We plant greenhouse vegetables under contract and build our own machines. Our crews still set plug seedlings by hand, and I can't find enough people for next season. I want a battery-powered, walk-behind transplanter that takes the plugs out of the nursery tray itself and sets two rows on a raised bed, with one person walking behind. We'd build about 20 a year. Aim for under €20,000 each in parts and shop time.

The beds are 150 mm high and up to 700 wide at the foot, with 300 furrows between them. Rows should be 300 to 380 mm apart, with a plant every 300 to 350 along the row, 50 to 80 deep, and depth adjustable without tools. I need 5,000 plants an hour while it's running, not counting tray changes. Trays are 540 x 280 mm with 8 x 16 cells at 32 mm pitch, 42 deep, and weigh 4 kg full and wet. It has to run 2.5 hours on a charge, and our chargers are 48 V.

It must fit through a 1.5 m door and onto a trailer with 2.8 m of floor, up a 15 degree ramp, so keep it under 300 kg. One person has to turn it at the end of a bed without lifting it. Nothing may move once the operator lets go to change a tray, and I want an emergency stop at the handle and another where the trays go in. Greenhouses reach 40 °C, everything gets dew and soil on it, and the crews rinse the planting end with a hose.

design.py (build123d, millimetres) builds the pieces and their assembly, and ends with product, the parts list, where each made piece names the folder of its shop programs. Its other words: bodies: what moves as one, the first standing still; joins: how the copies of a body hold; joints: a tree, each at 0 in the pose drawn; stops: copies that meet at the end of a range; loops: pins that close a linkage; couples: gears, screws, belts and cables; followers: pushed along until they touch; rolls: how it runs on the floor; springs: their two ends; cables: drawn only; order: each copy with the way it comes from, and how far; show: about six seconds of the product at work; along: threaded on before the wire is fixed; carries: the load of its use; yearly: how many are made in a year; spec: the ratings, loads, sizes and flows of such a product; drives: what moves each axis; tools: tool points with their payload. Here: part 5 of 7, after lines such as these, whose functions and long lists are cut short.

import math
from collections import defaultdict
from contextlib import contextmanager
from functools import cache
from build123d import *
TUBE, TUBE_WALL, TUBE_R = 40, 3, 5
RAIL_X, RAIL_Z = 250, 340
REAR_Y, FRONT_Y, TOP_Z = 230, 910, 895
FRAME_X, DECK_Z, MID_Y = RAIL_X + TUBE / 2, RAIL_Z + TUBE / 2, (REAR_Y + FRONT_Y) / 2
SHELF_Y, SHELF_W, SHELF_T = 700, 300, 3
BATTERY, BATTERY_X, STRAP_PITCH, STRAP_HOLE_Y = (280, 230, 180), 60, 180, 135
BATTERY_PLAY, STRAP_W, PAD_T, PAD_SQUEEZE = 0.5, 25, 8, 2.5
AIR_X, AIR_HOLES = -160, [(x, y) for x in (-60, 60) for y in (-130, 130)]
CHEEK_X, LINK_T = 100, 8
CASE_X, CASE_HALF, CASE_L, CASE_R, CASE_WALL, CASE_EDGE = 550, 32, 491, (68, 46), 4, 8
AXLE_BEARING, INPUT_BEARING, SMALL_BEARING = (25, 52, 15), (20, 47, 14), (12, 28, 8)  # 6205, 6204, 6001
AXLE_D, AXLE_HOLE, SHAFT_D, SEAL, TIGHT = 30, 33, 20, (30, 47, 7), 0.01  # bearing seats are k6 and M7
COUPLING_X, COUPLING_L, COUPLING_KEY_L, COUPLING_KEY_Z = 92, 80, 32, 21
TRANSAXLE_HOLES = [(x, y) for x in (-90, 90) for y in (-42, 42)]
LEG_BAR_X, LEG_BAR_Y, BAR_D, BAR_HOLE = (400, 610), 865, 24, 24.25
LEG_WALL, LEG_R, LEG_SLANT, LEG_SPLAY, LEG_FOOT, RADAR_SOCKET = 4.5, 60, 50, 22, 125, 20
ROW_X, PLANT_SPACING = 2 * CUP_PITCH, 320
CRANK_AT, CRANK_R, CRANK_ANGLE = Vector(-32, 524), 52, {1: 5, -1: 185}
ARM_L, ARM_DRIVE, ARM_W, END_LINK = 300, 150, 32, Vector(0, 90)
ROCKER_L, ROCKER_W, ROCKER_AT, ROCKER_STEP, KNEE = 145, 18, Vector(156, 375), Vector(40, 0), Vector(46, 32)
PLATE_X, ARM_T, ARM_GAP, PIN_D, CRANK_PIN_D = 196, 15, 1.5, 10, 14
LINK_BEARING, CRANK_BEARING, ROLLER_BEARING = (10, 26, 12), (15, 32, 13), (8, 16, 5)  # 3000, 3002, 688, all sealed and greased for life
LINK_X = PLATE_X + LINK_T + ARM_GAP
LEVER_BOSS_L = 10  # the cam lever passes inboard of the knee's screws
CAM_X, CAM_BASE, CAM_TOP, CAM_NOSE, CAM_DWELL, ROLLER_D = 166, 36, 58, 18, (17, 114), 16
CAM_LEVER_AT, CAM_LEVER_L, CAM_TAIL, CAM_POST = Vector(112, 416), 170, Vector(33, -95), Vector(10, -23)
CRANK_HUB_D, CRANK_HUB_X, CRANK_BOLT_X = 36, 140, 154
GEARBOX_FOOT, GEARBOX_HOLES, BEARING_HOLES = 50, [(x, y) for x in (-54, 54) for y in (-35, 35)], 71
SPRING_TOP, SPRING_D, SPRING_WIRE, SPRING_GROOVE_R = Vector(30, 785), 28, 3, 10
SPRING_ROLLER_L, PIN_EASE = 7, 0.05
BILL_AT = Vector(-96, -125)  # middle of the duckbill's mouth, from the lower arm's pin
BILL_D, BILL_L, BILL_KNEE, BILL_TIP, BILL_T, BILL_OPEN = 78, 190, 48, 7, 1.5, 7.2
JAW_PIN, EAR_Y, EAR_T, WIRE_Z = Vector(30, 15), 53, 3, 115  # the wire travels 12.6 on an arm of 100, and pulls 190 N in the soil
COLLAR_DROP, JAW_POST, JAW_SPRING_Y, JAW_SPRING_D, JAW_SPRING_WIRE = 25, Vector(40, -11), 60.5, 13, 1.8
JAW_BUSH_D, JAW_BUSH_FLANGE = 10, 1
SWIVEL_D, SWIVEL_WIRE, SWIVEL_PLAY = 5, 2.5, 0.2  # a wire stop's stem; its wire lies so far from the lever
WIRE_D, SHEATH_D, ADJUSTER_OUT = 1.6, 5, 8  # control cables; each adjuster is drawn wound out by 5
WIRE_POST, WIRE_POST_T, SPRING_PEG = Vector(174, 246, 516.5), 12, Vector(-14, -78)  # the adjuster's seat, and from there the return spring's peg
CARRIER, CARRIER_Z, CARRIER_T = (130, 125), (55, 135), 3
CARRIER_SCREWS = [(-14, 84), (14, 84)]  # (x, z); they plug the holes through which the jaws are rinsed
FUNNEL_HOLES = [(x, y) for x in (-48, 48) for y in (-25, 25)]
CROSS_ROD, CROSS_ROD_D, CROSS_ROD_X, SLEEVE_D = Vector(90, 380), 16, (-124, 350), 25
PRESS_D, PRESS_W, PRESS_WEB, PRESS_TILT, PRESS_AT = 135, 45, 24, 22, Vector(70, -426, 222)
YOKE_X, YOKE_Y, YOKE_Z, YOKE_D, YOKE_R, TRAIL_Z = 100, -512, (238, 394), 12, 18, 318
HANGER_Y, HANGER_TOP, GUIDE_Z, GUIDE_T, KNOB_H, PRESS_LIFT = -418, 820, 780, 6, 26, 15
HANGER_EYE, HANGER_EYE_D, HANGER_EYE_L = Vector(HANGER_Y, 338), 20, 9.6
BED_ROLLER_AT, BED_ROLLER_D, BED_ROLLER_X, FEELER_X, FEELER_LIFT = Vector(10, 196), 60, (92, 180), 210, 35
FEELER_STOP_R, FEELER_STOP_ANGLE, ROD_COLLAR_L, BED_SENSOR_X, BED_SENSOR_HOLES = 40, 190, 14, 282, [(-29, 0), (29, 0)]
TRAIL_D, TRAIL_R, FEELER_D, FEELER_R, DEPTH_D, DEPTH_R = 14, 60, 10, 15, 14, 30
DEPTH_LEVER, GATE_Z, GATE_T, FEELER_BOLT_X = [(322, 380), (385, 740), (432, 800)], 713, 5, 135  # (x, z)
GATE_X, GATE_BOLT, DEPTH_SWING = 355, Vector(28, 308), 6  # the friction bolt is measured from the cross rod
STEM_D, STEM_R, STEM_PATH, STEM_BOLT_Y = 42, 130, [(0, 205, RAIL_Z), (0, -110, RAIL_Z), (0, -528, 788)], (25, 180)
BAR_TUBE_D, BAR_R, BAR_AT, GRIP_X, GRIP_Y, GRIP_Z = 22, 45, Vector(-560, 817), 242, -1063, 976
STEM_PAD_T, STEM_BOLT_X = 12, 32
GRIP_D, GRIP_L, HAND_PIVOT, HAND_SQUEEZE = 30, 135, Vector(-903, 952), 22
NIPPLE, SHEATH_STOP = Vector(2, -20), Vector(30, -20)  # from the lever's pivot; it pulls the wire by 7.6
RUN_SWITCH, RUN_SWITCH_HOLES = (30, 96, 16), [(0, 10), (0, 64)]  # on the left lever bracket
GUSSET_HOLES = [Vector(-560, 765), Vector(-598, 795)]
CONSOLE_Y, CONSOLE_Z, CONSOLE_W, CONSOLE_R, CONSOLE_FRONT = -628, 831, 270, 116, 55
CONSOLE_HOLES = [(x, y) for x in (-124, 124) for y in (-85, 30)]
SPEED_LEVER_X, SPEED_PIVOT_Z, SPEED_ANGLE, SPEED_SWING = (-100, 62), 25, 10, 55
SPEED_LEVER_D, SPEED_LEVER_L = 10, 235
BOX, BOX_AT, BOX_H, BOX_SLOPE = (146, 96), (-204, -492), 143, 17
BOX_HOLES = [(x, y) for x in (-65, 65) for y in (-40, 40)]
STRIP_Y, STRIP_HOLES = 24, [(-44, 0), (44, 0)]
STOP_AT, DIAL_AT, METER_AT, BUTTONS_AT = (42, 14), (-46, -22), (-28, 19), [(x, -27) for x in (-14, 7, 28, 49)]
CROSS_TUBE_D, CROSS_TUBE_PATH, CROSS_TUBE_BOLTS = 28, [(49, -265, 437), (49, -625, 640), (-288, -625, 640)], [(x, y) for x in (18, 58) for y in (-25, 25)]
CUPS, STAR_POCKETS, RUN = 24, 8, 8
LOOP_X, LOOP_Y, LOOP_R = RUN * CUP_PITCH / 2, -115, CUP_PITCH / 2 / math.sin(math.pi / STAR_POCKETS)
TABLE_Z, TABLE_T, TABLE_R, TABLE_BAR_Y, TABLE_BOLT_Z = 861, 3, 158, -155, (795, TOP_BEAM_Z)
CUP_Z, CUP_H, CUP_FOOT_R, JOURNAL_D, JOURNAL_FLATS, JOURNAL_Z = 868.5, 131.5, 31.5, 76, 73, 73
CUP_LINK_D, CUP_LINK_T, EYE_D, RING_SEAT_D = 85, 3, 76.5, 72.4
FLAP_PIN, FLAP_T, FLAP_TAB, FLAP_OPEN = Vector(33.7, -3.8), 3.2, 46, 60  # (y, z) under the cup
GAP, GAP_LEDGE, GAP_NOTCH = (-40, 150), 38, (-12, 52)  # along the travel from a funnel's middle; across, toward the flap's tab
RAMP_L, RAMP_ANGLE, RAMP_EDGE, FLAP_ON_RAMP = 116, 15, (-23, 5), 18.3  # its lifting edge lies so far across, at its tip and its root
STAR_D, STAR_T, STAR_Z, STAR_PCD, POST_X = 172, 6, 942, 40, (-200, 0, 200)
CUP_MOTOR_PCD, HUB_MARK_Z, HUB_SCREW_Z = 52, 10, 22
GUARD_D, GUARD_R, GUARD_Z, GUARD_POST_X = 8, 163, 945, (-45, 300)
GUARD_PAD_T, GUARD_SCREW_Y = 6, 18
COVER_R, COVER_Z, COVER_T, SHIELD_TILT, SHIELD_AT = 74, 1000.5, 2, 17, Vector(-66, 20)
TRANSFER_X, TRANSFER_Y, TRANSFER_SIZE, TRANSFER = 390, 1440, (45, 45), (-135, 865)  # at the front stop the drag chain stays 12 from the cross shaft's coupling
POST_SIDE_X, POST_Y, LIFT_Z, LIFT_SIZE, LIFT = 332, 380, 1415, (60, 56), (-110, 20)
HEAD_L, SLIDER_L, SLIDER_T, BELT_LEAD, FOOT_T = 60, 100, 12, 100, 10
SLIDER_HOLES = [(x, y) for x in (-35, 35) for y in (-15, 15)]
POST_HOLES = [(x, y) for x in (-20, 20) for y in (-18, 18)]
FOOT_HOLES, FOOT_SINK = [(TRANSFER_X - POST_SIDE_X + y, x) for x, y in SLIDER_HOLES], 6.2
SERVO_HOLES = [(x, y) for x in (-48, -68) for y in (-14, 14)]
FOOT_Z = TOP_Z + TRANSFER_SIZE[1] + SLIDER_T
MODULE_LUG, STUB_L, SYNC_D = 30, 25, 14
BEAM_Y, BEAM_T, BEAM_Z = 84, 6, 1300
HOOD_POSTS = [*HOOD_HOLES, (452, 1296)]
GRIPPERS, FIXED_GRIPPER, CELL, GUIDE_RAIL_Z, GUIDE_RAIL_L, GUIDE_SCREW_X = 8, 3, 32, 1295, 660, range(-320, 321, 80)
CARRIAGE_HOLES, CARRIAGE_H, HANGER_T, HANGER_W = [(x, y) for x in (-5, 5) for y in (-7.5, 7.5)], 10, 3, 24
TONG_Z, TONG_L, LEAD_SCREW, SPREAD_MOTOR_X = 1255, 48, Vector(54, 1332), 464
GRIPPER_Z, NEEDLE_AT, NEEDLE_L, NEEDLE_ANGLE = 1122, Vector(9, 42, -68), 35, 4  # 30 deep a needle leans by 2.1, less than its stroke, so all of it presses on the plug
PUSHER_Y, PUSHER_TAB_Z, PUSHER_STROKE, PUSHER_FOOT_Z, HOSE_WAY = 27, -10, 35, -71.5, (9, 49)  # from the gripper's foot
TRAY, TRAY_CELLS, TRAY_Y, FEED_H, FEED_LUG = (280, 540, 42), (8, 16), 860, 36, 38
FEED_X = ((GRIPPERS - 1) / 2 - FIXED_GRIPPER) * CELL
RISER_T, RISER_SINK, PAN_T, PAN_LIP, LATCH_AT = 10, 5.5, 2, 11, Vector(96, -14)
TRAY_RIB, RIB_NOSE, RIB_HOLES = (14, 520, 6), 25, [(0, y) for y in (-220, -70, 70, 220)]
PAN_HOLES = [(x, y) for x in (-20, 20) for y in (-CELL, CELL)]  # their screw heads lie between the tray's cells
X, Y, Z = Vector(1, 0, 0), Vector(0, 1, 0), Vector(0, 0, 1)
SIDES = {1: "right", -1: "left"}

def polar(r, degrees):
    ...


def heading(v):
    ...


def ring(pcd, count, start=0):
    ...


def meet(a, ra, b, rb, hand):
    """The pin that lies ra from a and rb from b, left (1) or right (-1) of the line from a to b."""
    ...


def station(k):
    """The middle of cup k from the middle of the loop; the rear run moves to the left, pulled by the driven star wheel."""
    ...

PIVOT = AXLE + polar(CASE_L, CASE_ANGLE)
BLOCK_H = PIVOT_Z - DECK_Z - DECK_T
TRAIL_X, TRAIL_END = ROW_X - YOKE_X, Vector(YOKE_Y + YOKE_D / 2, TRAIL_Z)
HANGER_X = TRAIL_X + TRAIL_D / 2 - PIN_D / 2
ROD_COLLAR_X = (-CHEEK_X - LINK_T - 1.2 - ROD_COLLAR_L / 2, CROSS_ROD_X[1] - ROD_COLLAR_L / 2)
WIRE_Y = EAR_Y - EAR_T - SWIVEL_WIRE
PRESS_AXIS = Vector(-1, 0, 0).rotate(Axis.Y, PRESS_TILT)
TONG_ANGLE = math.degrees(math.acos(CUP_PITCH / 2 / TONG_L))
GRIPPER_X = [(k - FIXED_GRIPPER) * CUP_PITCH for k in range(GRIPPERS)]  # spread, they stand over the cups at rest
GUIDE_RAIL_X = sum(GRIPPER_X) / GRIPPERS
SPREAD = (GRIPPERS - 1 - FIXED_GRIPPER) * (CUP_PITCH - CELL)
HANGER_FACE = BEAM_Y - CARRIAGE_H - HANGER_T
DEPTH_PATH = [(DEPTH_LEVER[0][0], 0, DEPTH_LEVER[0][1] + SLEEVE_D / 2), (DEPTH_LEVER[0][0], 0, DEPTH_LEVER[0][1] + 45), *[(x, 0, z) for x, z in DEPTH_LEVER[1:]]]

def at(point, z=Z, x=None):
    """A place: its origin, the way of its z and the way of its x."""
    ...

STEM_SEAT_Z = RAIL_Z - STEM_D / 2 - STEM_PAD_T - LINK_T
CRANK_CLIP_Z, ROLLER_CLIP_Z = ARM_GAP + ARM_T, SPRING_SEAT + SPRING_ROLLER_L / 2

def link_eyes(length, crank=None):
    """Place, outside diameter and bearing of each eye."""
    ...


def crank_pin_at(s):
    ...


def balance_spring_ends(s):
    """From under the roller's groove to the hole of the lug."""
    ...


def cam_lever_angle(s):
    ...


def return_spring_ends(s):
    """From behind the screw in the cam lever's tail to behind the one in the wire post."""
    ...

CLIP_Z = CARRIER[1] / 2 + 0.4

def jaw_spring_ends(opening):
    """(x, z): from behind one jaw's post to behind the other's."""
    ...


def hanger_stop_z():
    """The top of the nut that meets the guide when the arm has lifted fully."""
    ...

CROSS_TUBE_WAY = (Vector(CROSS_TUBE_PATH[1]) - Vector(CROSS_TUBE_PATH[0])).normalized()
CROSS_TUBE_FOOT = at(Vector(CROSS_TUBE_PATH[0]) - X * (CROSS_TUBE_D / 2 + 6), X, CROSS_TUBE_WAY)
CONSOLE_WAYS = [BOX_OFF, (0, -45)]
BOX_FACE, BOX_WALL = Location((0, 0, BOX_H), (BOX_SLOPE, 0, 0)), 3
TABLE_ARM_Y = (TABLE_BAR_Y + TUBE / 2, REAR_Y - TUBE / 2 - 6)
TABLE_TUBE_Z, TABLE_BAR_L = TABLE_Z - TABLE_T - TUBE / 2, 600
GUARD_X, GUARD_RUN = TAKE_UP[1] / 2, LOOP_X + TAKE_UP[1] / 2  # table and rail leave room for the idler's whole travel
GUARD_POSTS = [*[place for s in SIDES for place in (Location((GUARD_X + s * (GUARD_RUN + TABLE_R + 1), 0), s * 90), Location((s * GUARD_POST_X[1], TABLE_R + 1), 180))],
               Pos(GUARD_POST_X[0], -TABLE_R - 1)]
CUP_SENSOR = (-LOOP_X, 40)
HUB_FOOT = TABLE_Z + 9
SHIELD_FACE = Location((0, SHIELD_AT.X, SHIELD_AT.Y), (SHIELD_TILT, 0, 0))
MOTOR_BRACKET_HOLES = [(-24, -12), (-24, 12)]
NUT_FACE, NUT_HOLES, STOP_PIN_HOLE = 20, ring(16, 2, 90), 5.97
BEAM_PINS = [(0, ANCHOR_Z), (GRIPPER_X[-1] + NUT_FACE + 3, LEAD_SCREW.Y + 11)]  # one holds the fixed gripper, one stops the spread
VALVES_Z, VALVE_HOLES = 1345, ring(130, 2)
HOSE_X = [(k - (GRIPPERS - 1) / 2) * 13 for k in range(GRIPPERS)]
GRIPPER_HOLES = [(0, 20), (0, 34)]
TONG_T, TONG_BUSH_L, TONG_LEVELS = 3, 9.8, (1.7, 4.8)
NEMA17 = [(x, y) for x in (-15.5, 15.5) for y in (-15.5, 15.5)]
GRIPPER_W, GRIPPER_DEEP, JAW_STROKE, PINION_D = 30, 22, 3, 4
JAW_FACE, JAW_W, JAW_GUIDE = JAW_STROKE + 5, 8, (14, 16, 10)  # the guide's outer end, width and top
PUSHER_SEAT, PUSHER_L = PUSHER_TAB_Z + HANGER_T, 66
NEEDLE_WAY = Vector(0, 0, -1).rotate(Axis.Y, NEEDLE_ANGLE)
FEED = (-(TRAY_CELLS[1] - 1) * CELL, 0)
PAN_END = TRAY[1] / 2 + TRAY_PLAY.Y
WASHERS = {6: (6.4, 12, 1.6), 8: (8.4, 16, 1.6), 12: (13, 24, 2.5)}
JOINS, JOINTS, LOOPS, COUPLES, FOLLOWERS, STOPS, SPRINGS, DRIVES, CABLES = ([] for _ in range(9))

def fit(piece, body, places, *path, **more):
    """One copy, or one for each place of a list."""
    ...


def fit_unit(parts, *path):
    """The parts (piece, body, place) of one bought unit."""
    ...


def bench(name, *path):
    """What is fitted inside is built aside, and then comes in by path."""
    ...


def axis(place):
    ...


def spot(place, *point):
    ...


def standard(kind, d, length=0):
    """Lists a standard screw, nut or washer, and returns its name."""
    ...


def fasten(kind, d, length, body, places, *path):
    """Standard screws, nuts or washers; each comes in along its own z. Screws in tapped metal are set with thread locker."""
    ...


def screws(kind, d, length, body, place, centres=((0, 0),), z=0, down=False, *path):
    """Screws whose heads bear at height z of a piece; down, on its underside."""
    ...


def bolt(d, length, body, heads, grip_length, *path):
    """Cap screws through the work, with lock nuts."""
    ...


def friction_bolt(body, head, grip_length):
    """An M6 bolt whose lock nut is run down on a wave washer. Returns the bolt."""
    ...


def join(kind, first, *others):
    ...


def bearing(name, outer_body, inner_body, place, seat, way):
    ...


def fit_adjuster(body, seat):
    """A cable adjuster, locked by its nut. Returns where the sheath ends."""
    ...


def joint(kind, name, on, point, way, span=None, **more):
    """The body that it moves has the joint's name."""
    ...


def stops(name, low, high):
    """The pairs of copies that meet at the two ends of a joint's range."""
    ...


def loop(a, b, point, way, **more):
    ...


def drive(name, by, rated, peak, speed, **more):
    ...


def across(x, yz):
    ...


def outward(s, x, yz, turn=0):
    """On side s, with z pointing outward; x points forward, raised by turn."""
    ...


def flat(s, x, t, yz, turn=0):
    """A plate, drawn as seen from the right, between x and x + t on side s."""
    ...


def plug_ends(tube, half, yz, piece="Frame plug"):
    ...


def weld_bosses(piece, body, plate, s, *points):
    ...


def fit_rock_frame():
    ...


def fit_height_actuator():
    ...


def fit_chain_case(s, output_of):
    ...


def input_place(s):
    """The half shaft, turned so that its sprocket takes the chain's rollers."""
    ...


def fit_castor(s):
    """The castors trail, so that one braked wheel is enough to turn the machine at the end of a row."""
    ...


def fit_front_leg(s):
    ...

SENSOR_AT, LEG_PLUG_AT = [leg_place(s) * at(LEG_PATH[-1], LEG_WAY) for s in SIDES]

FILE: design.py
def fit_running_gear():
    middle = Pos(across(0, PIVOT))
    unit = fit_unit([("Transaxle", "frame", middle), *[("Transaxle output", f"{name} half shaft", input_place(s) * Pos(0, 0, -CASE_X)) for s, name in SIDES.items()]], Z * 560)
    screws("Cap", 8, 20, "frame", middle, TRANSAXLE_HOLES, 10 - BLOCK_H)
    for s, name in SIDES.items():
        fit("Chain coupling", f"{name} half shaft", input_place(s) * Pos(0, 0, COUPLING_X - CASE_X), X * s * 50)
    fit_rock_frame()
    fit_height_actuator()
    shelf = Pos(BATTERY_X, SHELF_Y, DECK_Z + SHELF_T)
    with bench("battery", Y * 400):
        fit("Battery", "frame", shelf)
        for strap in [shelf * Pos(s * STRAP_PITCH / 2, 0) for s in SIDES]:
            join("glue", fit("Battery pad", "frame", strap * Pos(0, 0, BATTERY[2] - PAD_SQUEEZE), Z * 20), fit("Battery strap", "frame", strap, Z * 200))
    bolt(6, 16, "frame", [shelf * Pos(s * STRAP_PITCH / 2, t * STRAP_HOLE_Y, 2) for s in SIDES for t in SIDES], SHELF_T + 2)
    shelf = Pos(AIR_X, SHELF_Y, DECK_Z + SHELF_T)
    fit("Air set", "frame", shelf, Y * 400)
    bolt(6, 16, "frame", [shelf * Pos(*v, 4) for v in AIR_HOLES], SHELF_T + 4)
    for s, output in zip(SIDES, unit[1:]):
        fit_chain_case(s, (unit[0], output))
        fit_castor(s)
        fit_front_leg(s)
    join("press", "Front leg-2", fit("Leg plug", "frame", LEG_PLUG_AT, axis(LEG_PLUG_AT) * 14))
    fit("Travel sensor", "frame", SENSOR_AT, axis(SENSOR_AT) * 30)
    fasten("Set screw", 6, 8, "frame", [SENSOR_AT * at((BAR_D / 2 + 8, 0, -RADAR_SOCKET / 2), X)])


CONSOLE_AT, BOX_PLACE = Pos(0, CONSOLE_Y, CONSOLE_Z), Pos(*BOX_AT, CONSOLE_Z)
RUN_SWITCH_AT, STRIP_AT = Pos(-GRIP_X, HAND_PIVOT.X, GRIP_Z + BAR_TUBE_D / 2 + 12), BOX_PLACE * Pos(0, STRIP_Y)


def fit_handle():
    f = "frame"
    with bench("handle", -Y * 300):
        stem = fit("Handle stem", f, Pos())
        gussets = [fit("Stem gusset", f, flat(s, STEM_D / 2, 4, BAR_AT), X * s * 30) for s in SIDES]
        join("weld", stem, *gussets, fit("Stem bracket", f, outward(1, STEM_D / 2, Vector()), X * 30))
        join("weld", stem, *fit("Stem pad", f, [Pos(0, y, STEM_SEAT_Z + LINK_T) for y in STEM_BOLT_Y], -Z * 20))
        bar = fit("Handlebar", f, Pos(), Z * 40)
        for piece in (bar, fit("Hanger guide", f, Pos(0, HANGER_Y, GUIDE_Z - GUIDE_T), Z * 60), fit("Console plate", f, CONSOLE_AT * Pos(0, 0, -3), Z * 200)):
            join("weld", piece, *gussets)
        for s in SIDES:
            bracket = fit("Lever bracket", f, Pos(across(s * GRIP_X, HAND_PIVOT)), Z * 80)
            join("weld", bracket, bar, fit("Sheath stop", f, at(across(s * GRIP_X, HAND_PIVOT + SHEATH_STOP), X), -Z * 30))
    fasten("Cap screw", 10, 20, f, [at((s * STEM_BOLT_X, y, STEM_SEAT_Z), -Z) for s in SIDES for y in STEM_BOLT_Y])
    with bench("rear cross tube", X * 400):
        join("weld", fit("Rear cross tube", f, Pos()), fit("Cross tube foot", f, CROSS_TUBE_FOOT, -X * 20))
    screws("Cap", 8, 16, f, CROSS_TUBE_FOOT, CROSS_TUBE_BOLTS, 6)


def fit_controls():
    f = "frame"
    for end, way in ((CROSS_TUBE_PATH[0], -CROSS_TUBE_WAY), (CROSS_TUBE_PATH[-1], -X)):
        join("press", fit("Tube plug", f, at(end, way), way * 14), "Rear cross tube-1")
    fit("Console grommet", f, [CONSOLE_AT * Pos(*v, -3) for v in CONSOLE_WAYS], Z * 15)
    for s in SIDES:
        fit("Gusset grommet", f, outward(s, STEM_D / 2, GUSSET_HOLES[1]), X * s * 15)
    for s, name in SIDES.items():
        pivot = across(s * GRIP_X, HAND_PIVOT)
        join("press", rubber := fit("Handle grip", f, at((s * GRIP_X, GRIP_Y + GRIP_L, GRIP_Z), -Y), -Y * 150), "Handlebar-1")
        lever = fit("Hand lever", f"{name} hand lever", at(pivot, X), -Z * 12, -Y * 15, -Z * 50)
        bolt(6, 35, f, [at(pivot + X * s * (BAR_TUBE_D / 2 + 2), X * s)], BAR_TUBE_D + 4)
        fit_adjuster(f, at(across(s * GRIP_X, HAND_PIVOT + SHEATH_STOP) + Y * 6, Y))
        joint("hinge", f"{name} hand lever", f, pivot, -X, (0, HAND_SQUEEZE), holds_by="hand")
        stops(f"{name} hand lever", (lever, "Handlebar-1"), (lever, rubber))
    way = across(0, polar(1, 180 - SPEED_ANGLE))
    levers = [(name, piece, spot(CONSOLE_AT, x, 0, SPEED_PIVOT_Z)) for name, piece, x in zip(("speed lever", "height lever"), ("Red grip", "Black grip"), SPEED_LEVER_X)]
    for name, _, pivot in levers:
        unit = fit_unit([("Lever unit", f, Pos(pivot)), ("Lever hub", name, at(pivot, X, way))], Z * 60)
        bolt(5, 16, f, [Pos(pivot) * Pos(28, s * 32, 5 - SPEED_PIVOT_Z) for s in SIDES], 8)
        joint("hinge", name, f, pivot, -X, (0, SPEED_SWING), holds_by=unit)
    fit("Console", f, CONSOLE_AT, Z * 200)
    screws("Tapping", 4.2, 16, f, CONSOLE_AT, CONSOLE_HOLES, -3, True)
    for name, piece, pivot in levers:
        join("press", lever := fit("Speed lever", name, at(pivot, way), way * 130), fit(piece, name, at(pivot + way * (SPEED_LEVER_L - 75), way), way * 90))
        stops(name, *[(lever, "Console-1")] * 2)
    fit("Run switch", f, RUN_SWITCH_AT, Z * 20)
    screws("Tapping", 4.2, 16, f, RUN_SWITCH_AT, RUN_SWITCH_HOLES, 7)
    fit("Terminal strip", f, STRIP_AT, Z * 20)
    bolt(4, 16, f, [STRIP_AT * Pos(*v, 4) for v in STRIP_HOLES], 7)
    with bench("button box", Z * 60):
        fit("Button box", f, BOX_PLACE)
        face = BOX_PLACE * BOX_FACE
        for piece, nut, spots in (("Stop button", "Large", [STOP_AT]), ("Display", "Large", [METER_AT]), ("Spacing dial", "Small", [DIAL_AT]), ("Push button", "Small", BUTTONS_AT)):
            fit(piece, f, [face * Pos(*v) for v in spots], axis(face) * 55)
            fit(f"{nut} panel nut", f, [face * at((*v, -BOX_WALL), -Z) for v in spots], -axis(face) * {"Stop button": 43, "Display": 28}.get(piece, 20), -Z * 150)
    screws("Tapping", 4.2, 16, f, BOX_PLACE, BOX_HOLES, -3, True)


def fit_wire_stop(piece, body, seat, lever):
    """Returns where it pinches the wire."""
    fit(piece, body, seat, axis(seat) * 15)
    fit("Swivel clip", body, clip := seat * at((0, 0, -lever - SWIVEL_PLAY), -Z), -clip.x_axis.direction * 15)
    return spot(seat, 0, 0, SWIVEL_WIRE)


def fit_duckbill(s, mouth):
    """The carrier with its jaws and funnel. Returns the jaws and their collars, first the one that the wire pulls, and the ends of the sheath and the wire."""
    name, opening = SIDES[s], BILL_OPEN if s < 0 else 0
    carrier, jaws, lower_pin = f"{name} carrier", (f"{name} jaw", f"{name} mating jaw"), Vector(mouth.position.Y, mouth.position.Z) - BILL_AT
    rear, front = fit("Carrier half", carrier, mouth), fit("Carrier half", carrier, mouth * Rot(0, 0, 180), Y * 140)
    join("weld", front, rear, lug := fit("Carrier lug", carrier, flat(s, PLATE_X, LINK_T, lower_pin), Y * 30))
    weld_bosses("Pivot boss", carrier, lug, s, lower_pin, lower_pin + END_LINK)
    top = mouth * Pos(0, 0, CARRIER_Z[1])
    fit("Funnel", carrier, top, Z * 140)
    screws("Tapping", 4.2, 16, carrier, top, FUNNEL_HOLES, -CARRIER_T, True, -Z * 130)
    wall = mouth * at((-s * CARRIER[0] / 2, s * WIRE_Y, WIRE_Z), -X * s)
    _, sheath_end, _ = fit_adjuster(carrier, wall)
    fasten("Thin nut", 6, 0, carrier, [wall * at((0, 0, -CARRIER_T), -Z)], -Z * 130)
    collars, posts, hinge = [], [], Pos(JAW_PIN.X, 0, JAW_PIN.Y)
    for jaw, half in zip(jaws, (mouth, mouth * Rot(0, 0, 180))):
        place, pin = half * hinge * Rot(0, -opening, 0) * hinge.inverse(), half * hinge * Rot(90, 0, 0)
        with bench(jaw, Y * 4, -Z * 25, half.x_axis.direction * 9, -Z * 150):
            collars.append(fit("Jaw collar", jaw, place))
            join("weld", collars[-1], fit("Jaw", jaw, place, -place.x_axis.direction * 60))
            for seat in [place * hinge * at(Y * t * EAR_Y, Y * t) for t in SIDES]:
                join("press", collars[-1], fit("Jaw bush", jaw, seat, axis(seat) * 10))
            if jaw == jaws[s < 0]:
                wire_end = fit_wire_stop("Jaw wire stop", jaw, place * at((JAW_PIN.X, EAR_Y - EAR_T, WIRE_Z), -Y, X.rotate(Axis.Y, opening)), EAR_T)
        fit("Jaw spacer", carrier, [pin * at((0, 0, t * (EAR_Y + JAW_BUSH_FLANGE + 0.2)), Z * t) for t in SIDES], -Z * 50)
        fit("Jaw pin", carrier, pin, -Y * 140)
        fit("Jaw clip", carrier, [pin * at((0, 0, t * (CLIP_Z + 0.05)), Z * t, Y) for t in SIDES], -Z * 25)
        joint("hinge", jaw, carrier, pin.position, axis(pin))
        posts += [(jaw, place * at((JAW_POST.X, t * EAR_Y, JAW_POST.Y), Y * t)) for t in SIDES]
    for jaw, post in posts:
        fit("Spring post", jaw, post, axis(post) * 20)
        fasten("Thin nut", 4, 0, jaw, [post * at((0, 0, -EAR_T), -Z)])
    fasten("Button screw", 5, 6, carrier, [mouth * at((x, t * CARRIER[1] / 2, z), Y * t) for t in SIDES for x, z in CARRIER_SCREWS])
    for t in SIDES:
        ends = [spot(mouth, v.X, t * JAW_SPRING_Y, v.Y) for v in jaw_spring_ends(opening)]
        SPRINGS.append({"copy": fit(f"{name.capitalize()} jaw spring", carrier, at(ends[0], -X, Z), Y * t * 20), "from": [jaws[0], list(ends[0])], "to": [jaws[1], list(ends[1])]})
    return jaws[::s], collars[::s], sheath_end, wire_end

def fit_planter(s):
    name, out, angle, pin = SIDES[s], X * s, CRANK_ANGLE[s], crank_pin_at(s)
    knee = meet(pin, ARM_DRIVE, ROCKER_AT - KNEE, ROCKER_L, 1)
    arm_angle, rocker_angle = heading(pin - knee), heading(knee + KNEE - ROCKER_AT)
    end = knee + polar(ARM_L, arm_angle)
    roller = CAM_LEVER_AT + polar(CAM_LEVER_L, cam_lever_angle(s))
    lever_x, lever_seat = WIRE_POST.X + SWIVEL_WIRE, outward(-s, LEVER_BOSS_L - PLATE_X, CAM_LEVER_AT)

    with bench(f"{name} crank", out * 80):
        hub = outward(s, CRANK_HUB_X, CRANK_AT, angle)
        crank = fit("Crank hub", "crank", hub)
        cam = fit("Jaw cam", "crank", flat(s, CAM_X, LINK_T, CRANK_AT, angle), out * 40)
        join("weld", crank, cam, web := fit("Crank web", "crank", outward(s, PLATE_X, CRANK_AT, angle), out * 20))
        join("weld", web, crank_pin := fit("Crank pin", "crank", outward(s, PLATE_X + LINK_T, pin), out * 20))
    bolt(6, 45, "crank", [hub * at((CRANK_HUB_D / 2, 0, CRANK_BOLT_X - CRANK_HUB_X), X)], CRANK_HUB_D)
    with bench(f"{name} cam lever", -Z * 40, -Y * 20, -Z * 160):
        lever = fit("Cam lever", f"{name} cam lever", flat(s, lever_x, LINK_T, CAM_LEVER_AT, cam_lever_angle(s)))
        bearing("Link", f"{name} cam lever", "frame", lever_seat, lever, out)
        tail = fit_wire_stop("Lever wire stop", f"{name} cam lever", outward(-s, -lever_x, CAM_LEVER_AT + CAM_TAIL.rotate(Axis.Z, cam_lever_angle(s))), LINK_T)
        follower = fit("Cam roller", f"{name} cam lever", outward(-s, -lever_x, roller), -out * 20)
        fasten("Washer", 6, 0, f"{name} cam lever", [outward(s, lever_x + LINK_T, roller)])
        fasten("Thin nut", 6, 0, f"{name} cam lever", [outward(s, lever_x + LINK_T + WASHERS[6][2] + z, roller) for z in (0, 3)])
        fit("Spring post", f"{name} cam lever", outward(-s, -lever_x, CAM_LEVER_AT + CAM_POST.rotate(Axis.Z, cam_lever_angle(s))), -out * 20)
    screws("Button", 10, 25, "frame", lever_seat, z=LINK_BEARING[2])
    shut, wide = [(heading(meet(CRANK_AT, r + ROLLER_D / 2, CAM_LEVER_AT, CAM_LEVER_L, -1) - CAM_LEVER_AT) - cam_lever_angle(s) + 180) % 360 - 180 for r in (CAM_BASE, CAM_TOP)]
    joint("hinge", f"{name} cam lever", "frame", across(s * lever_x, CAM_LEVER_AT), X, (shut, wide + 0.5))
    fit("Spring post", "frame", outward(-s, WIRE_POST_T / 2 - WIRE_POST.X, Vector(WIRE_POST.Y, WIRE_POST.Z) + SPRING_PEG), -out * 20)
    fixed_end = fit_adjuster("frame", at((s * WIRE_POST.X, WIRE_POST.Y, WIRE_POST.Z), Y))
    hook, eye = return_spring_ends(s)
    SPRINGS.append({"copy": fit(f"{name.capitalize()} return spring", "frame", at(hook, eye - hook, Z), -out * 20), "from": [f"{name} cam lever", list(hook)], "to": ["frame", list(eye)]})
    FOLLOWERS.append({"joint": f"{name} cam lever", "between": [follower, cam], "toward": -1})

    def fit_link(piece, body, on, carried, root, turn, length, crank=None):
        """Returns the inner ring of its last bearing."""
        with bench(body, out * (60 if crank else 12)):
            place = outward(s, LINK_X, root, turn)
            bar = fit(piece, body, place)
            for (x, _, size), kind, other in zip(link_eyes(length, crank), ("Link", "Link", "Crank"), (on, carried, "crank")):
                inner = bearing(kind, body, other, place * Pos(x, 0, ARM_T - size[2]), bar, out)
        joint("hinge", body, on, spot(place, 0, 0, ARM_T / 2), X)
        return inner

    def pivot(body, point):
        screws("Button", 10, 25, body, outward(s, LINK_X + ARM_T, point))

    with bench(f"{name} knee", out * 3.5, -Y * (60 if s > 0 else 48), out * 300):
        plate = fit("Knee", f"{name} knee", flat(s, PLATE_X, LINK_T, knee))
        weld_bosses("Pivot boss", f"{name} knee", plate, s, knee, knee + END_LINK, knee + KNEE, knee + KNEE + ROCKER_STEP)
        for body, shift in ((f"{name} rocker", Vector()), (f"{name} front rocker", ROCKER_STEP)):
            fit_link("Rocker", body, "frame", f"{name} knee", ROCKER_AT + shift, rocker_angle, ROCKER_L)
            pivot(f"{name} knee", knee + KNEE + shift)
    pivot("frame", ROCKER_AT)
    pivot("frame", ROCKER_AT + ROCKER_STEP)
    joint("hinge", f"{name} knee", f"{name} rocker", across(s * (LINK_X + ARM_T / 2), knee + KNEE), X)
    loop(f"{name} front rocker", f"{name} knee", across(s * (LINK_X + ARM_T / 2), knee + KNEE + ROCKER_STEP), X)
    join("press", crank_pin, fit_link("Lower arm", f"{name} lower arm", f"{name} knee", f"{name} carrier", knee, arm_angle, ARM_L, ARM_DRIVE))
    fit("Crank clip", "crank", outward(s, PLATE_X + LINK_T + CRANK_CLIP_Z, pin), -Y * 30)
    fit_link("Upper arm", f"{name} upper arm", f"{name} knee", f"{name} carrier", knee + END_LINK, arm_angle, ARM_L)
    pivot(f"{name} knee", knee)
    pivot(f"{name} knee", knee + END_LINK)
    loop(f"{name} lower arm", "crank", across(s * (LINK_X + ARM_T / 2), pin), X)
    mouth = Pos(across(s * ROW_X, end + BILL_AT))
    with bench(f"{name} duckbill", -out * 3.5, -Y * 45, out * 300):
        (pulled, mating), collars, moving_end, wire_end = fit_duckbill(s, mouth)
    pivot(f"{name} carrier", end)
    pivot(f"{name} carrier", end + END_LINK)
    joint("hinge", f"{name} carrier", f"{name} lower arm", across(s * (LINK_X + ARM_T / 2), end), X)
    JOINTS.insert(-3, JOINTS.pop())
    loop(f"{name} upper arm", f"{name} carrier", across(s * (LINK_X + ARM_T / 2), end + END_LINK), X)
    COUPLES.append({"follows": pulled, "drive": f"{name} cam lever", "ratio": BILL_OPEN / (wide - shut), "cable": True})
    COUPLES.append({"follows": mating, "drive": pulled, "ratio": 1, "between": collars[::-1]})
    with bench(f"{name} spring roller", out * 20):
        sheave = fit("Spring roller", "crank", outward(s, RAIL_X, pin))
        join("press", crank_pin, bearing("Roller", "crank", "crank", outward(s, RAIL_X + SPRING_ROLLER_L / 2 - ROLLER_BEARING[2], pin), sheave, out))
    fit("Roller clip", "crank", outward(s, PLATE_X + LINK_T + ROLLER_CLIP_Z, pin), -Y * 20)
    low, high = [across(s * RAIL_X, v) for v in balance_spring_ends(s)]
    SPRINGS.append({"copy": fit(f"{name.capitalize()} balance spring", "frame", at(low, high - low, Y), out * 50), "from": ["crank", list(low)], "to": ["frame", list(high)]})
    sheath = [fixed_end, ("frame", fixed_end[1] + Y * 12, Y), ("frame", (s * 165, 305, 530), Z), ("frame", (s * 140, 200, 700), -Y), ("frame", (s * 70, -30, 710)),
              (f"{name} carrier", moving_end + Vector(-s * 38, 45, 25), -Y), *[(f"{name} carrier", moving_end - out * x, out) for x in (12, 0)]]
    cable(SHEATH_D, *sheath)
    cable(WIRE_D, (f"{name} cam lever", tail, Y), ("frame", fixed_end[1] - Y * 26, Y), *sheath, (f"{name} carrier", moving_end + out * 26, out), (pulled, wire_end, out), finish="steel")


def fit_planter_drive():
    middle, shaft = Pos(across(0, CRANK_AT)), outward(1, 0, CRANK_AT)
    motor = fit_unit([("Planter motor", "frame", middle), ("Planter output", "crank", shaft)], Z * 150)
    screws("Cap", 8, 16, "frame", middle, GEARBOX_HOLES, 8 - GEARBOX_FOOT)
    with bench("crank shaft", X * 330):
        fit("Crank shaft", "crank", shaft)
        fit("Shaft key", "crank", shaft, Y * 10)
    for s in SIDES:
        place = outward(s, CHEEK_X + LINK_T, CRANK_AT, 180)
        fit_unit([("Bearing flange", "frame", place), ("Bearing insert", "crank", place)], X * s * 100)
        screws("Cap", 8, 16, "frame", place, ring(BEARING_HOLES, 2, 90), 8)
        fasten("Set screw", 5, 5, "crank", [place * at((SHAFT_D / 2 + 5, 0, 20), X)])
    joint("hinge", "crank", "frame", middle.position, -X)
    drive("crank", motor, 42, 100, 360)


def fit_press_frame(s):
    arm, row = f"{SIDES[s]} press arm", Pos(s * ROW_X, 0, 0)
    boss = fit("Press boss", arm, outward(s, 0, CROSS_ROD))
    trail = fit("Trailing arm", arm, Pos(s * TRAIL_X, 0, 0), -Y * 30)
    yoke = fit("Press yoke", arm, row, -Z * 150)
    join("weld", trail, boss, yoke, fit("Hanger lug", arm, flat(s, TRAIL_X + TRAIL_D / 2, LINK_T, HANGER_EYE), Z * 30))
    join("weld", yoke, fit("Press weight", arm, weight := row * Pos(0, YOKE_Y, YOKE_Z[1] + YOKE_D / 2), Z * 30))
    screws("Cap", 6, 12, arm, weight, z=56)
    hubs = {t: row * at((t * PRESS_AT.X, PRESS_AT.Y, PRESS_AT.Z), (t * PRESS_AXIS.X, 0, PRESS_AXIS.Z)) for t in SIDES}
    for t, hub in hubs.items():
        join("weld", yoke, fit("Yoke collar", arm, hub * at((0, 0, -PRESS_WEB / 2), -Z), axis(hub) * 60, Y * 40),
             fit("Scraper", arm, Pos(hub.position) * Rot(0, t * PRESS_TILT, 0), -Y * 50))
    for t, hub in hubs.items():
        wheel, way = f"{SIDES[s]} {'outer' if s == t else 'inner'} press wheel", axis(hub)
        with bench(wheel, way * 58, Y * 160):
            disc = fit("Press wheel", wheel, hub)
            bearing("Small", wheel, arm, hub * Pos(0, 0, -PRESS_WEB / 2), disc, -way)
            fit("Bearing spacer", arm, hub * Pos(0, 0, SMALL_BEARING[2] - PRESS_WEB / 2), way * 40)
            bearing("Small", wheel, arm, hub * Pos(0, 0, PRESS_WEB / 2 - SMALL_BEARING[2]), disc, way)
        fasten("Lock nut", 12, 0, arm, [hub * Pos(0, 0, PRESS_WEB / 2)])
        joint("hinge", wheel, arm, hub.position, way)


def fit_press_wheels():
    for s, name in SIDES.items():
        arm, hanger, line_up = f"{name} press arm", f"{name} hanger", Pos(s * HANGER_X, HANGER_Y)
        join("press", fit("Rod bush", "frame", outward(s, CHEEK_X + LINK_T, CROSS_ROD), X * s * 20), f"Cheek-{1 if s > 0 else 2}")
        joint("hinge", arm, "frame", across(s * TRAIL_X, CROSS_ROD), -X, (0, PRESS_LIFT), holds_by="load")
        with bench(f"{name} press frame", -Z * 48, -Y * 120, -Z * 500):
            fit_press_frame(s)
            with bench(hanger, Z * 30):
                join("weld", fit("Hanger eye", hanger, outward(s, HANGER_X, HANGER_EYE)), fit("Hanger rod", hanger, line_up * Pos(0, 0, HANGER_EYE.Y + HANGER_EYE_D / 2), Z * 30))
                nut = fit(standard("Lock nut", 8), hanger, line_up * at((0, 0, hanger_stop_z()), -Z), Z * 200)
            fit("Pivot screw", arm, outward(-s, -TRAIL_X - TRAIL_D / 2, HANGER_EYE), -X * s * 30)
        knob = fit("Hanger knob", hanger, line_up * Pos(0, 0, GUIDE_Z), Z * 60)
        fasten("Lock nut", 8, 0, hanger, [line_up * Pos(0, 0, GUIDE_Z + KNOB_H)])
        joint("hinge", hanger, arm, across(s * HANGER_X, HANGER_EYE), X)
        loop(hanger, "frame", spot(line_up, 0, 0, GUIDE_Z - GUIDE_T / 2), X, type="slot", along=list(Z))
        stops(arm, (knob, "Hanger guide-1"), (nut, "Hanger guide-1"))


def fit_feeler():
    rod_place, f, d = outward(1, 0, CROSS_ROD), "feeler", "depth lever"
    fit("Arm spacer", "frame", rod_place, Z * 30, Y * 60)  # it lies loose on the rod
    fit("Cross rod", f, rod_place, X * 300)
    (head,) = fasten("Cap screw", 8, 8, "frame", [outward(1, CHEEK_X + LINK_T, CROSS_ROD + polar(FEELER_STOP_R, FEELER_STOP_ANGLE))])
    arm = outward(1, 0, CROSS_ROD, heading(BED_ROLLER_AT - CROSS_ROD))
    with bench("feeler arm", X * 260):
        boss, bar = fit("Feeler boss", f, rod_place), fit("Feeler arm", f, arm, X * 150)
        join("weld", bar, boss, fit("Feeler collar", f, outward(1, BED_ROLLER_X[1] + 0.2, BED_ROLLER_AT), -X * 120))
        join("weld", boss, fork := fit("Feeler fork", f, outward(1, CHEEK_X + LINK_T + 2, CROSS_ROD, FEELER_STOP_ANGLE), -X * 20))
        fit("Bed roller", "bed roller", outward(1, BED_ROLLER_X[0], BED_ROLLER_AT), -X * 120)
        fasten("Lock nut", FEELER_D, 0, f, [outward(-1, 0.2 - BED_ROLLER_X[0], BED_ROLLER_AT)])
    with bench(d, X * 110):
        boss, lever = fit("Depth boss", d, rod_place), fit("Depth lever", d, Pos(0, CROSS_ROD.X, 0), Z * 30)
        join("weld", boss, lever, fit("Sensor plate", d, outward(1, BED_SENSOR_X, CROSS_ROD), -X * 20))
        join("weld", lever, shoe := fit("Depth shoe", d, Pos(across(GATE_X, CROSS_ROD + GATE_BOLT)), Y * 20))
        tip = Vector(DEPTH_PATH[-1]) + Y * CROSS_ROD.X
        way = (Vector(DEPTH_PATH[-1]) - Vector(DEPTH_PATH[-2])).normalized()
        join("press", lever, fit("Depth grip", d, at(tip - way * 50, way), way * 60))
        sensor = outward(-1, -BED_SENSOR_X, CROSS_ROD)
        fit_unit([("Bed sensor", d, sensor), ("Bed sensor rotor", f, sensor)], -X * 20)
        screws("Button", 4, 10, d, sensor, BED_SENSOR_HOLES, 4)
    fasten("Set screw", 5, 5, f, [sensor * at((0, CROSS_ROD_D / 2 + 5, 22), Y)])
    for x in ROD_COLLAR_X:
        fit("Rod collar", f, rod_place * Pos(0, 0, x), X * math.copysign(20, x))
    bolt(5, 35, f, [rod_place * at((0, SLEEVE_D / 2, x), Y) for x in (FEELER_BOLT_X, *ROD_COLLAR_X)], SLEEVE_D)
    pin = friction_bolt(d, outward(1, GATE_X + 3, CROSS_ROD + GATE_BOLT), GATE_T + 3)
    joint("hinge", f, "frame", across(0, CROSS_ROD), -X, (0, FEELER_LIFT), holds_by="load")
    stops(f, *[(fork, head)] * 2)
    joint("hinge", d, "frame", across(DEPTH_LEVER[0][0], CROSS_ROD), -X, (-DEPTH_SWING, DEPTH_SWING), holds_by=[shoe, "Depth gate-1"])
    stops(d, *[(pin, "Depth gate-1")] * 2)
    joint("hinge", "bed roller", f, across(sum(BED_ROLLER_X) / 2, BED_ROLLER_AT), X)


TABLE_AT = Pos(0, LOOP_Y, TABLE_Z - TABLE_T)


def fit_cup_table():
    f = "frame"
    with bench("cup table", -Y * 20, Z * 250):
        table = fit("Cup table", f, TABLE_AT)
        bar = fit("Table bar", f, at((0, TABLE_BAR_Y, TABLE_TUBE_Z), X), -Z * 50)
        join("weld", table, bar)
        for s in SIDES:
            root = Pos(s * ROW_X - GAP[1], LOOP_Y - LOOP_R, TABLE_Z) * Rot(0, RAMP_ANGLE, 0)
            join("weld", table, fit("Flap ramp", f, root * at((TABLE_T * math.tan(math.radians(RAMP_ANGLE)), 0, -TABLE_T / 2), Z * s), X * 5, -Z * 30))
        for s in (-1, 1):
            arm = fit("Table arm", f, at((s * RAIL_X, sum(TABLE_ARM_Y) / 2, TABLE_TUBE_Z), Y), -Z * 50)
            join("weld", arm, table, bar, fit("Table foot", f, at((s * RAIL_X, REAR_Y - TUBE / 2, TABLE_TUBE_Z), -Y), Y * 30),
                 fit("Spring lug", f, at(across(s * RAIL_X, SPRING_TOP) + Y * 2, -Y), -Z * 30))
        join("weld", arm, fit("Depth gate", f, Pos(FRAME_X, CROSS_ROD.X, GATE_Z), X * 30))
        join("weld", table, *fit("Guard pad", f, [TABLE_AT * post * Pos(0, GUARD_SCREW_Y, -GUARD_PAD_T) for post in GUARD_POSTS], -Z * 20))
        plug_ends(bar, TABLE_BAR_L / 2, Vector(TABLE_BAR_Y, TABLE_TUBE_Z))
    fasten("Cap screw", 8, 20, f, [at((s * RAIL_X, TABLE_ARM_Y[1], z), -Y) for s in SIDES for z in TABLE_BOLT_Z])


def cup_body(k):
    """During one step of the loop, seven cups of each run slide, three turn with each star wheel, and one swings between them."""
    half, k = divmod(k % CUPS, CUPS // 2)
    return (("rear run", "front run") if k < RUN - 1 else ("rear leading cup", "front leading cup") if k == RUN - 1
            else ("cup loop", "idler star") if k < CUPS // 2 - 1 else ("front trailing cup", "rear trailing cup"))[half]


def fit_cup_loop():
    f = "frame"
    cups = [at(station(k) + Vector(0, LOOP_Y, CUP_Z), Z, station(k + 1) - station(k)) for k in range(CUPS)]
    pin = [spot(c, 0, 0, JOURNAL_Z + CUP_LINK_T) for c in cups]
    drive_at, idler_at = Pos(-LOOP_X, LOOP_Y, 0), Pos(LOOP_X, LOOP_Y, 0)
    joint("hinge", "cup loop", f, spot(drive_at, 0, 0, STAR_Z), -Z, (0, 360 / STAR_POCKETS))
    joint("hinge", "idler star", f, spot(idler_at, 0, 0, STAR_Z), -Z)
    for first, way in ((0, -X), (CUPS // 2, X)):
        joint("slide", cup_body(first), f, pin[first], way)
    for k in (RUN - 1, CUPS // 2 - 1, CUPS // 2 + RUN - 1, CUPS - 1):
        joint("hinge", cup_body(k), cup_body(k - 1), pin[k], Z)
        loop(cup_body(k), cup_body(k + 1), pin[(k + 1) % CUPS], Z, **({"type": "slot", "along": list(X)} if k == CUPS // 2 + RUN - 1 else {}))

    flange = drive_at * Pos(0, 0, TABLE_Z - TABLE_T)
    motor = fit_unit([("Cup motor", f, flange), ("Cup motor shaft", "cup loop", flange)], -Z * 50, -X * 100)
    screws("Button", 5, 10, f, flange, ring(CUP_MOTOR_PCD, 4, 45), TABLE_T)
    drive("cup loop", motor, 12, 18, 135)
    fit("Drive hub", "cup loop", drive_at * Pos(0, 0, HUB_FOOT), Z * 50)
    fasten("Set screw", 6, 10, "cup loop", [drive_at * at((16, 0, HUB_FOOT + HUB_SCREW_Z), X)])
    fasten("Cap screw", 6, 8, "cup loop", [drive_at * at((x, y, HUB_FOOT + HUB_MARK_Z), (x, y, 0)) for x, y in ring(32, STAR_POCKETS // 2)])
    fit("Idler stud", f, idler_at * Pos(0, 0, TABLE_Z), Z * 40)
    fasten("Washer", 12, 0, f, [idler_at * at((0, 0, TABLE_Z - TABLE_T), -Z)])
    fasten("Lock nut", 12, 0, f, [idler_at * at((0, 0, TABLE_Z - TABLE_T - 2.5), -Z)])
    with bench("idler hub", Z * 60):
        hub = fit("Idler hub", "idler star", idler_at * Pos(0, 0, STAR_Z - PRESS_WEB / 2))
        bearing("Small", "idler star", f, idler_at * Pos(0, 0, STAR_Z - PRESS_WEB), hub, -Z)
        fit("Bearing spacer", f, idler_at * Pos(0, 0, STAR_Z - PRESS_WEB + SMALL_BEARING[2]), Z * 30)
        bearing("Small", "idler star", f, idler_at * Pos(0, 0, STAR_Z - SMALL_BEARING[2]), hub, Z)
    fasten("Lock nut", 12, 0, f, [idler_at * Pos(0, 0, STAR_Z)])
    sensor = TABLE_AT * Pos(*CUP_SENSOR, TABLE_T)
    fit("Cup sensor", f, sensor, Z * 40)
    bolt(4, 16, f, [sensor * Pos(*v, 7) for v in ring(20, 2)], TABLE_T + 7)

    with bench("cup chain", Z * 180):
        links = {}
        for k in (*range(0, CUPS, 2), *range(1, CUPS, 2)):
            links[k] = fit("Closing link" if k == CUPS // 2 + RUN - 1 else "Cup link", cup_body(k), cups[k] * Pos(0, 0, JOURNAL_Z + 0.1 + k % 2 * (CUP_LINK_T + 0.2)), Z * 20)
        for k in range(CUPS):
            cup, dropped, flap = cups[k] * Rot(0, 0, 180 * (k % 2)), {2: FLAP_OPEN, 7: FLAP_ON_RAMP}.get(k, 0), f"flap {k + 1}"
            shell, hinge = fit("Cup", cup_body(k), cup, Z * 100), cup * Pos(0, FLAP_PIN.X, FLAP_PIN.Y)
            join("linked", shell, *[links[n % CUPS] for n in (k, k - 1) if cup_body(n) == cup_body(k)])  # a pin in two eyes, kept there by its ring
            join("snap", shell, fit("Cup ring", cup_body(k), cup * Pos(0, 0, JOURNAL_Z - CUP_LINK_T - 0.1), -Z * 90))
            leaf = fit("Flap", flap, hinge * Rot(dropped, 0, 0), -Z * 20)
            join("stake", fit("Flap pin", cup_body(k), hinge * at((0, 0, 0), X), hinge.x_axis.direction * 20), shell)
            joint("hinge", flap, cup_body(k), hinge.position, hinge.x_axis.direction, (-dropped, FLAP_OPEN - dropped))
            FOLLOWERS.append({"joint": flap, "between": [leaf, "Cup table-1", f"Flap ramp-{k % 2 + 1}"], "toward": 1})
    for body, place in (("cup loop", drive_at), ("idler star", idler_at)):
        fit("Star wheel", body, place * Pos(0, 0, STAR_Z), Z * 80)
        screws("Cap", 5, 16, body, place, ring(STAR_PCD, 4, 45), STAR_Z + STAR_T)
    fit("Guide post", f, [Pos(x, LOOP_Y, TABLE_Z) for x in POST_X], Z * 150)
    fit("Chain guide", f, Pos(0, LOOP_Y, STAR_Z), Z * 80)
    with bench("cover", Z * 70):
        place = Pos(0, LOOP_Y, COVER_Z + COVER_T)
        cover = fit("Oval cover", f, Pos(0, LOOP_Y, COVER_Z))
        ribs = fit("Shield rib", f, [place * outward(1, x - COVER_T / 2, Vector()) for x in POST_X[::2]], Z * 30)
        shield = fit("Leaf shield", f, place, Z * 60)
        join("weld", cover, shield, *ribs, *fit("Cover post", f, [Pos(x, LOOP_Y, STAR_Z + STAR_T) for x in POST_X], -Z * 30))
        join("weld", shield, *ribs)
        join("glue", shield, fit("Shield edging", f, place * SHIELD_FACE, Z * 30))
    screws("Cap", 6, 100, f, TABLE_AT, [(x, 0) for x in POST_X], 0, True, -Z * 10)
    for s, posts in ((1, GUARD_POSTS[:2]), (-1, GUARD_POSTS[2:])):
        with bench(f"{SIDES[s]} guard", X * s * 520):
            rail = fit("Guard rail", f, at((GUARD_X, LOOP_Y, GUARD_Z), Z, X * s))
            for post in posts:
                join("weld", rail, fit("Guard post", f, TABLE_AT * post * Pos(0, 0, -GUARD_PAD_T), -Z * 40))
            if s > 0:
                join("weld", rail, *fit("Guard sleeve", f, [at((GUARD_X, LOOP_Y + t * GUARD_R, GUARD_Z), X) for t in SIDES], -X * 25))
        fasten("Button screw", 5, 8, f, [TABLE_AT * post * at((x, GUARD_SCREW_Y, -GUARD_PAD_T - 3), -Z) for post in posts for x in (-12, 12)])


PAN_AT = Pos(FEED_X, TRAY_Y, TOP_Z + FEED_H + RISER_T)


def fit_tray_feed():
    place, feed = at((FEED_X, TRAY_Y, TOP_Z), Z, Y), "tray feed"
    unit = fit_unit([("Feed module", "frame", place), ("Feed slider", feed, place * Pos(0, 0, FEED_H - SLIDER_T))], Z * 60)
    screws("Cap", 6, 16, "frame", place, [(y - TRAY_Y, s * FEED_LUG) for y in (REAR_Y, FRONT_Y) for s in SIDES], 6)
    fit("Pan riser", feed, place * Pos(0, 0, FEED_H), Z * 20)
    screws("Cap", 5, 12, feed, place, SLIDER_HOLES, FEED_H + RISER_T - RISER_SINK)
    with bench("tray pan", Z * 40):
        pan_copy = fit("Tray pan", feed, PAN_AT)
        fit("Tray rib", feed, PAN_AT * Pos(0, 0, PAN_T), Z * 60)
        screws("Button", 4, 8, feed, PAN_AT, RIB_HOLES, 0, True)
    screws("Button", 5, 10, feed, place, PAN_HOLES, FEED_H + RISER_T + PAN_T)
    join("rests", fit("Plug tray", feed, PAN_AT * Pos(0, 0, PAN_T), Y * 560), pan_copy)
    pivot = PAN_AT * at((LATCH_AT.X, PAN_END, LATCH_AT.Y), Y, -X)
    latch = fit("Tray latch", "tray latch", pivot, Y * 20)
    friction_bolt(feed, pivot * Pos(0, 0, 6), PAN_T + 6)
    joint("slide", feed, "frame", place.position, Y, FEED)
    joint("hinge", "tray latch", feed, pivot.position, Y, holds_by=[latch, pan_copy])
    stops(feed, unit, unit)
    drive(feed, unit, 400, 600, 100)


def fit_belt_axis(name, on, heads, size, slider_at, fit_module, extras=()):
    """Two modules on one cross shaft, with the servo on the right one."""
    shaft, middle, title = f"{name} shaft", (heads[1].position + heads[-1].position) / 2, name.capitalize()
    reach, along = heads[1].position.X - size[0] / 2 - STUB_L - 0.5, heads[1].x_axis.direction
    parts = {s: [(f"{title} module", on, head), (f"{title} slider", name, head * Pos(slider_at, 0, size[1] / 2)), (f"{title} pulley", shaft, at(head.position, X * s, along))] for s, head in heads.items()}
    left = fit_module(-1, parts[-1])
    near = fit("Coupling", shaft, at(middle - X * reach, X), X * 30)
    bar = fit(f"{title} shaft", shaft, at(middle, X), X * 30)
    far = fit("Coupling", shaft, at(middle + X * reach, X), X * 30)
    right = fit_module(1, parts[1])
    join("clamp", near, bar, left[2])  # their screws are drawn as part of the couplings
    join("clamp", far, bar, right[2])
    flange = at(heads[1].position + X * size[0] / 2, X, along)
    unit = fit_unit([(f"{title} servo", on, flange), (f"{title} servo shaft", shaft, flange), *[(piece, on, flange * place) for piece, place in extras]], X * 40)
    screws("Cap", 5, 16, on, flange, SERVO_HOLES, 8)
    joint("hinge", shaft, on, middle, -X)
    stops(name, right[:2], right[:2])
    COUPLES.append({"follows": shaft, "drive": name, "ratio": 360 / BELT_LEAD, "cable": True})  # an endless toothed belt inside each bought module, which pulls both ways
    for head in heads.values():  # only the run from the slider to the pulley is drawn
        cable(2, (name, spot(head, slider_at + SLIDER_L / 2, 0, 16)), (on, spot(head, -40, 0, 17)), (shaft, spot(head, 0, 0, 17)))
    return unit[:2], flange


def carriage_body(k):
    return {FIXED_GRIPPER: "lift", GRIPPERS - 1: "spread"}.get(k, f"carriage {k + 1}")


def fit_gripper(k):
    x, carriage, pusher, driven = GRIPPER_X[k], carriage_body(k), f"pusher {k + 1}", k == GRIPPERS - 1
    face, body = at((x, BEAM_Y - CARRIAGE_H, GUIDE_RAIL_Z), -Y), Pos(x, HANGER_FACE - GRIPPER_DEEP / 2, GRIPPER_Z)
    jaws, pinion = {1: f"grip {k + 1}", -1: f"mating grip {k + 1}"}, f"pinion {k + 1}"
    if k != FIXED_GRIPPER:
        joint("slide", carriage, "lift", face.position, X, (-SPREAD, 0) if driven else None)
    with bench(f"gripper {k + 1}", -Y * 80):
        unit = fit_unit([("Gripper", carriage, body), *[("Gripper jaw", jaw, body * Rot(0, 0, 90 - 90 * s)) for s, jaw in jaws.items()], ("Gripper pinion", pinion, body)])
        fit("Driven hanger" if driven else "Gripper hanger", carriage, face, Y * 20)
        screws("Button", 3, 8, carriage, face, [(u, GRIPPER_Z + z - GUIDE_RAIL_Z) for u, z in GRIPPER_HOLES], 0, True)
        ram = body * Pos(0, PUSHER_Y)
        cylinder = fit_unit([("Pusher", carriage, ram), ("Pusher rod", pusher, ram)], Z * 70)
        fit("Pusher nut", carriage, ram * at((0, 0, PUSHER_TAB_Z), -Z), -Z * 70)
        fit("Pusher foot", pusher, ram * Pos(0, 0, PUSHER_FOOT_Z), -Z * 10)
        for s, jaw in jaws.items():
            finger = fit(f"{SIDES[s].capitalize()} finger", jaw, body, X * s * 20)
            fasten("Button screw", 3, 8, jaw, [body * at((s * (JAW_FACE + 4), 0, -8), X * s)])
            way = Vector(s * NEEDLE_WAY.X, 0, NEEDLE_WAY.Z)
            join("glue", finger, fit("Needle", jaw, body * at((s * NEEDLE_AT.X, NEEDLE_AT.Y, NEEDLE_AT.Z), way), way * 12))
            joint("slide", jaw, carriage, body.position, -X * s, (0, JAW_STROKE) if s > 0 else None)
    screws("Button", 3, 6, carriage, face, CARRIAGE_HOLES, HANGER_T)
    joint("hinge", pinion, carriage, body.position, Z)
    COUPLES.append({"follows": pinion, "drive": jaws[1], "ratio": 360 / math.pi / PINION_D, "between": [unit[3], unit[1]], "unit": True})
    COUPLES.append({"follows": jaws[-1], "drive": pinion, "ratio": math.pi * PINION_D / 360, "between": unit[2:], "unit": True})
    drive(jaws[1], unit[:2], 22, 26, 20)  # both jaws together
    joint("slide", pusher, carriage, ram.position, -Z, (0, PUSHER_STROKE))
    stops(pusher, cylinder, cylinder)
    drive(pusher, cylinder, 25, 30, 300)
    ports = [(k // 2 * 2, 5 * s, [(spot(body, s * HOSE_WAY[0], y, HOSE_WAY[1]), -Y) for y in (34, 4)]) for s in SIDES]
    for valve, off, ends in (*ports, (k // 2 * 2 + 1, 0, [(spot(ram, 0, 0, PUSHER_SEAT + PUSHER_L), -Z)])):
        cable(4, ("lift", (HOSE_X[valve] + k % 2 * 5 - 2.5, BEAM_Y + BEAM_T + 30 + off, VALVES_Z - 14), -Z), *[(carriage, *end) for end in ends], finish="white plastic")


def fit_tongs():
    """Two bars cross at each hanger, and each is pinned to the next hanger's other bar: seven closed rhombs."""
    seats, slopes, bars = [at((x, HANGER_FACE - 0.1, TONG_Z), -Y) for x in GRIPPER_X], {1: "rising", -1: "falling"}, {}
    pieces = ["First tong", *["Tong"] * (GRIPPERS - 2), "Last tong"]
    with bench("tongs", -Y * 20):
        for k, seat in enumerate(seats):
            bars[k, -1] = fit(pieces[k], f"falling tong {k + 1}", seat * Rot(0, 0, -TONG_ANGLE) * Pos(0, 0, TONG_LEVELS[1]), Y * 12)
            join("press", bars[k, -1], fit("Tong bush", f"falling tong {k + 1}", seat, -Y * 12))
        for k, seat in enumerate(seats):
            bars[k, 1] = fit(pieces[k], f"rising tong {k + 1}", seat * Rot(0, 0, TONG_ANGLE) * Pos(0, 0, TONG_LEVELS[0]), Y * 12)
            fit(standard("Washer", 8), f"falling tong {k + 1}", seat, Y * 12)
        for (k, s), bar in bars.items():
            body, end = f"{slopes[s]} tong {k + 1}", seats[k] * Rot(0, 0, s * TONG_ANGLE) * Pos(TONG_L, 0, TONG_LEVELS[0])
            joint("hinge", body, carriage_body(k), seats[k].position, Y)
            if k < GRIPPERS - 1:
                join("press", bar, fit("Tong pin", body, end, -Y * 15))
                loop(f"{slopes[-s]} tong {k + 2}", body, spot(end, 0, 0, TONG_T), Y)
    for k, seat in enumerate(seats):
        fit("Tong screw", carriage_body(k), seat * Pos(0, 0, -0.1), -Y * 25)
        fit(standard("Thin nut", 4), carriage_body(k), seat * at((0, 0, -HANGER_T - 0.1), -Z), Y * 6, -Z * 30, Y * 60)

def fit_beam():
    beam, face = "lift", at((0, BEAM_Y + BEAM_T, BEAM_Z), -Y)
    plate = fit("Beam", beam, face)
    join("press", plate, *(pins := fit("Stop pin", beam, [at((x, BEAM_Y + BEAM_T, z), -Y) for x, z in BEAM_PINS], -Y * 10)))
    rail = at((GUIDE_RAIL_X, BEAM_Y, GUIDE_RAIL_Z), -Y)
    fit_unit([("Guide rail", beam, rail), *[("Carriage", carriage_body(k), rail * Pos(x - GUIDE_RAIL_X, 0)) for k, x in enumerate(GRIPPER_X)]], -Y * 30)
    screws("Cap", 3, 8, beam, rail, [(x, 0) for x in GUIDE_SCREW_X], 3)
    for k in range(GRIPPERS):
        fit_gripper(k)
    fit_tongs()
    motor, nut = at(across(SPREAD_MOTOR_X, LEAD_SCREW), -X), at(across(GRIPPER_X[-1] + NUT_FACE, LEAD_SCREW), -X)
    with bench("spread drive", X * 420):
        unit = fit_unit([("Spread motor", beam, motor), ("Spread screw", "spread screw", motor), ("Spread nut", "spread", nut)])
        fit("Spread bracket", beam, Pos(motor.position), -X * 420)
        screws("Button", 3, 6, beam, motor, NEMA17, 2)
    fasten("Button screw", 4, 8, beam, [at((SPREAD_MOTOR_X + x, BEAM_Y - 2, LEAD_SCREW.Y + z), -Y) for x, z in MOTOR_BRACKET_HOLES])
    screws("Cap", 3, 6, "spread", nut, NUT_HOLES, HANGER_T)
    joint("hinge", "spread screw", beam, motor.position, X)
    COUPLES.append({"follows": "spread screw", "drive": "spread", "ratio": -360 / 8, "between": unit[1:], "unit": True})
    drive("spread", unit[:2], 80, 120, 120)
    stops("spread", ("Driven hanger-1", f"Gripper hanger-{GRIPPERS - 1}"), ("Driven hanger-1", pins[1]))
    valves = at((0, BEAM_Y + BEAM_T, VALVES_Z), Y, -X)
    fit("Valve block", beam, valves, Y * 30)
    screws("Cap", 4, 20, beam, valves, VALVE_HOLES, 15)
    fit("Hood post", beam, [at((x, BEAM_Y, z), -Y) for x, z in HOOD_POSTS], -Y * 60)
    fasten("Button screw", 4, 12, beam, [at((x, BEAM_Y + BEAM_T, z), Y) for x, z in HOOD_POSTS])


def fit_transfer_module(s, parts):
    unit = fit_unit(parts, X * s * 30, Z * 60)
    screws("Cap", 6, 16, "frame", parts[0][2], [(y - TRANSFER_Y, t * MODULE_LUG) for y in (REAR_Y, FRONT_Y) for t in SIDES], 6 - TRANSFER_SIZE[1] / 2)
    return unit


def fit_post(s, parts):
    foot = at((s * POST_SIDE_X, POST_Y, FOOT_Z), Z, X * s)
    with bench(f"{SIDES[s]} post", X * s * 19, Z * 40):
        unit = fit_unit(parts)
        fit("Post foot", "transfer", foot, -Z * 20)
        screws("Cap", 6, 16, "transfer", foot, POST_HOLES, FOOT_SINK, True)
    screws("Cap", 5, 20, "transfer", foot, FOOT_HOLES, FOOT_T)
    return unit
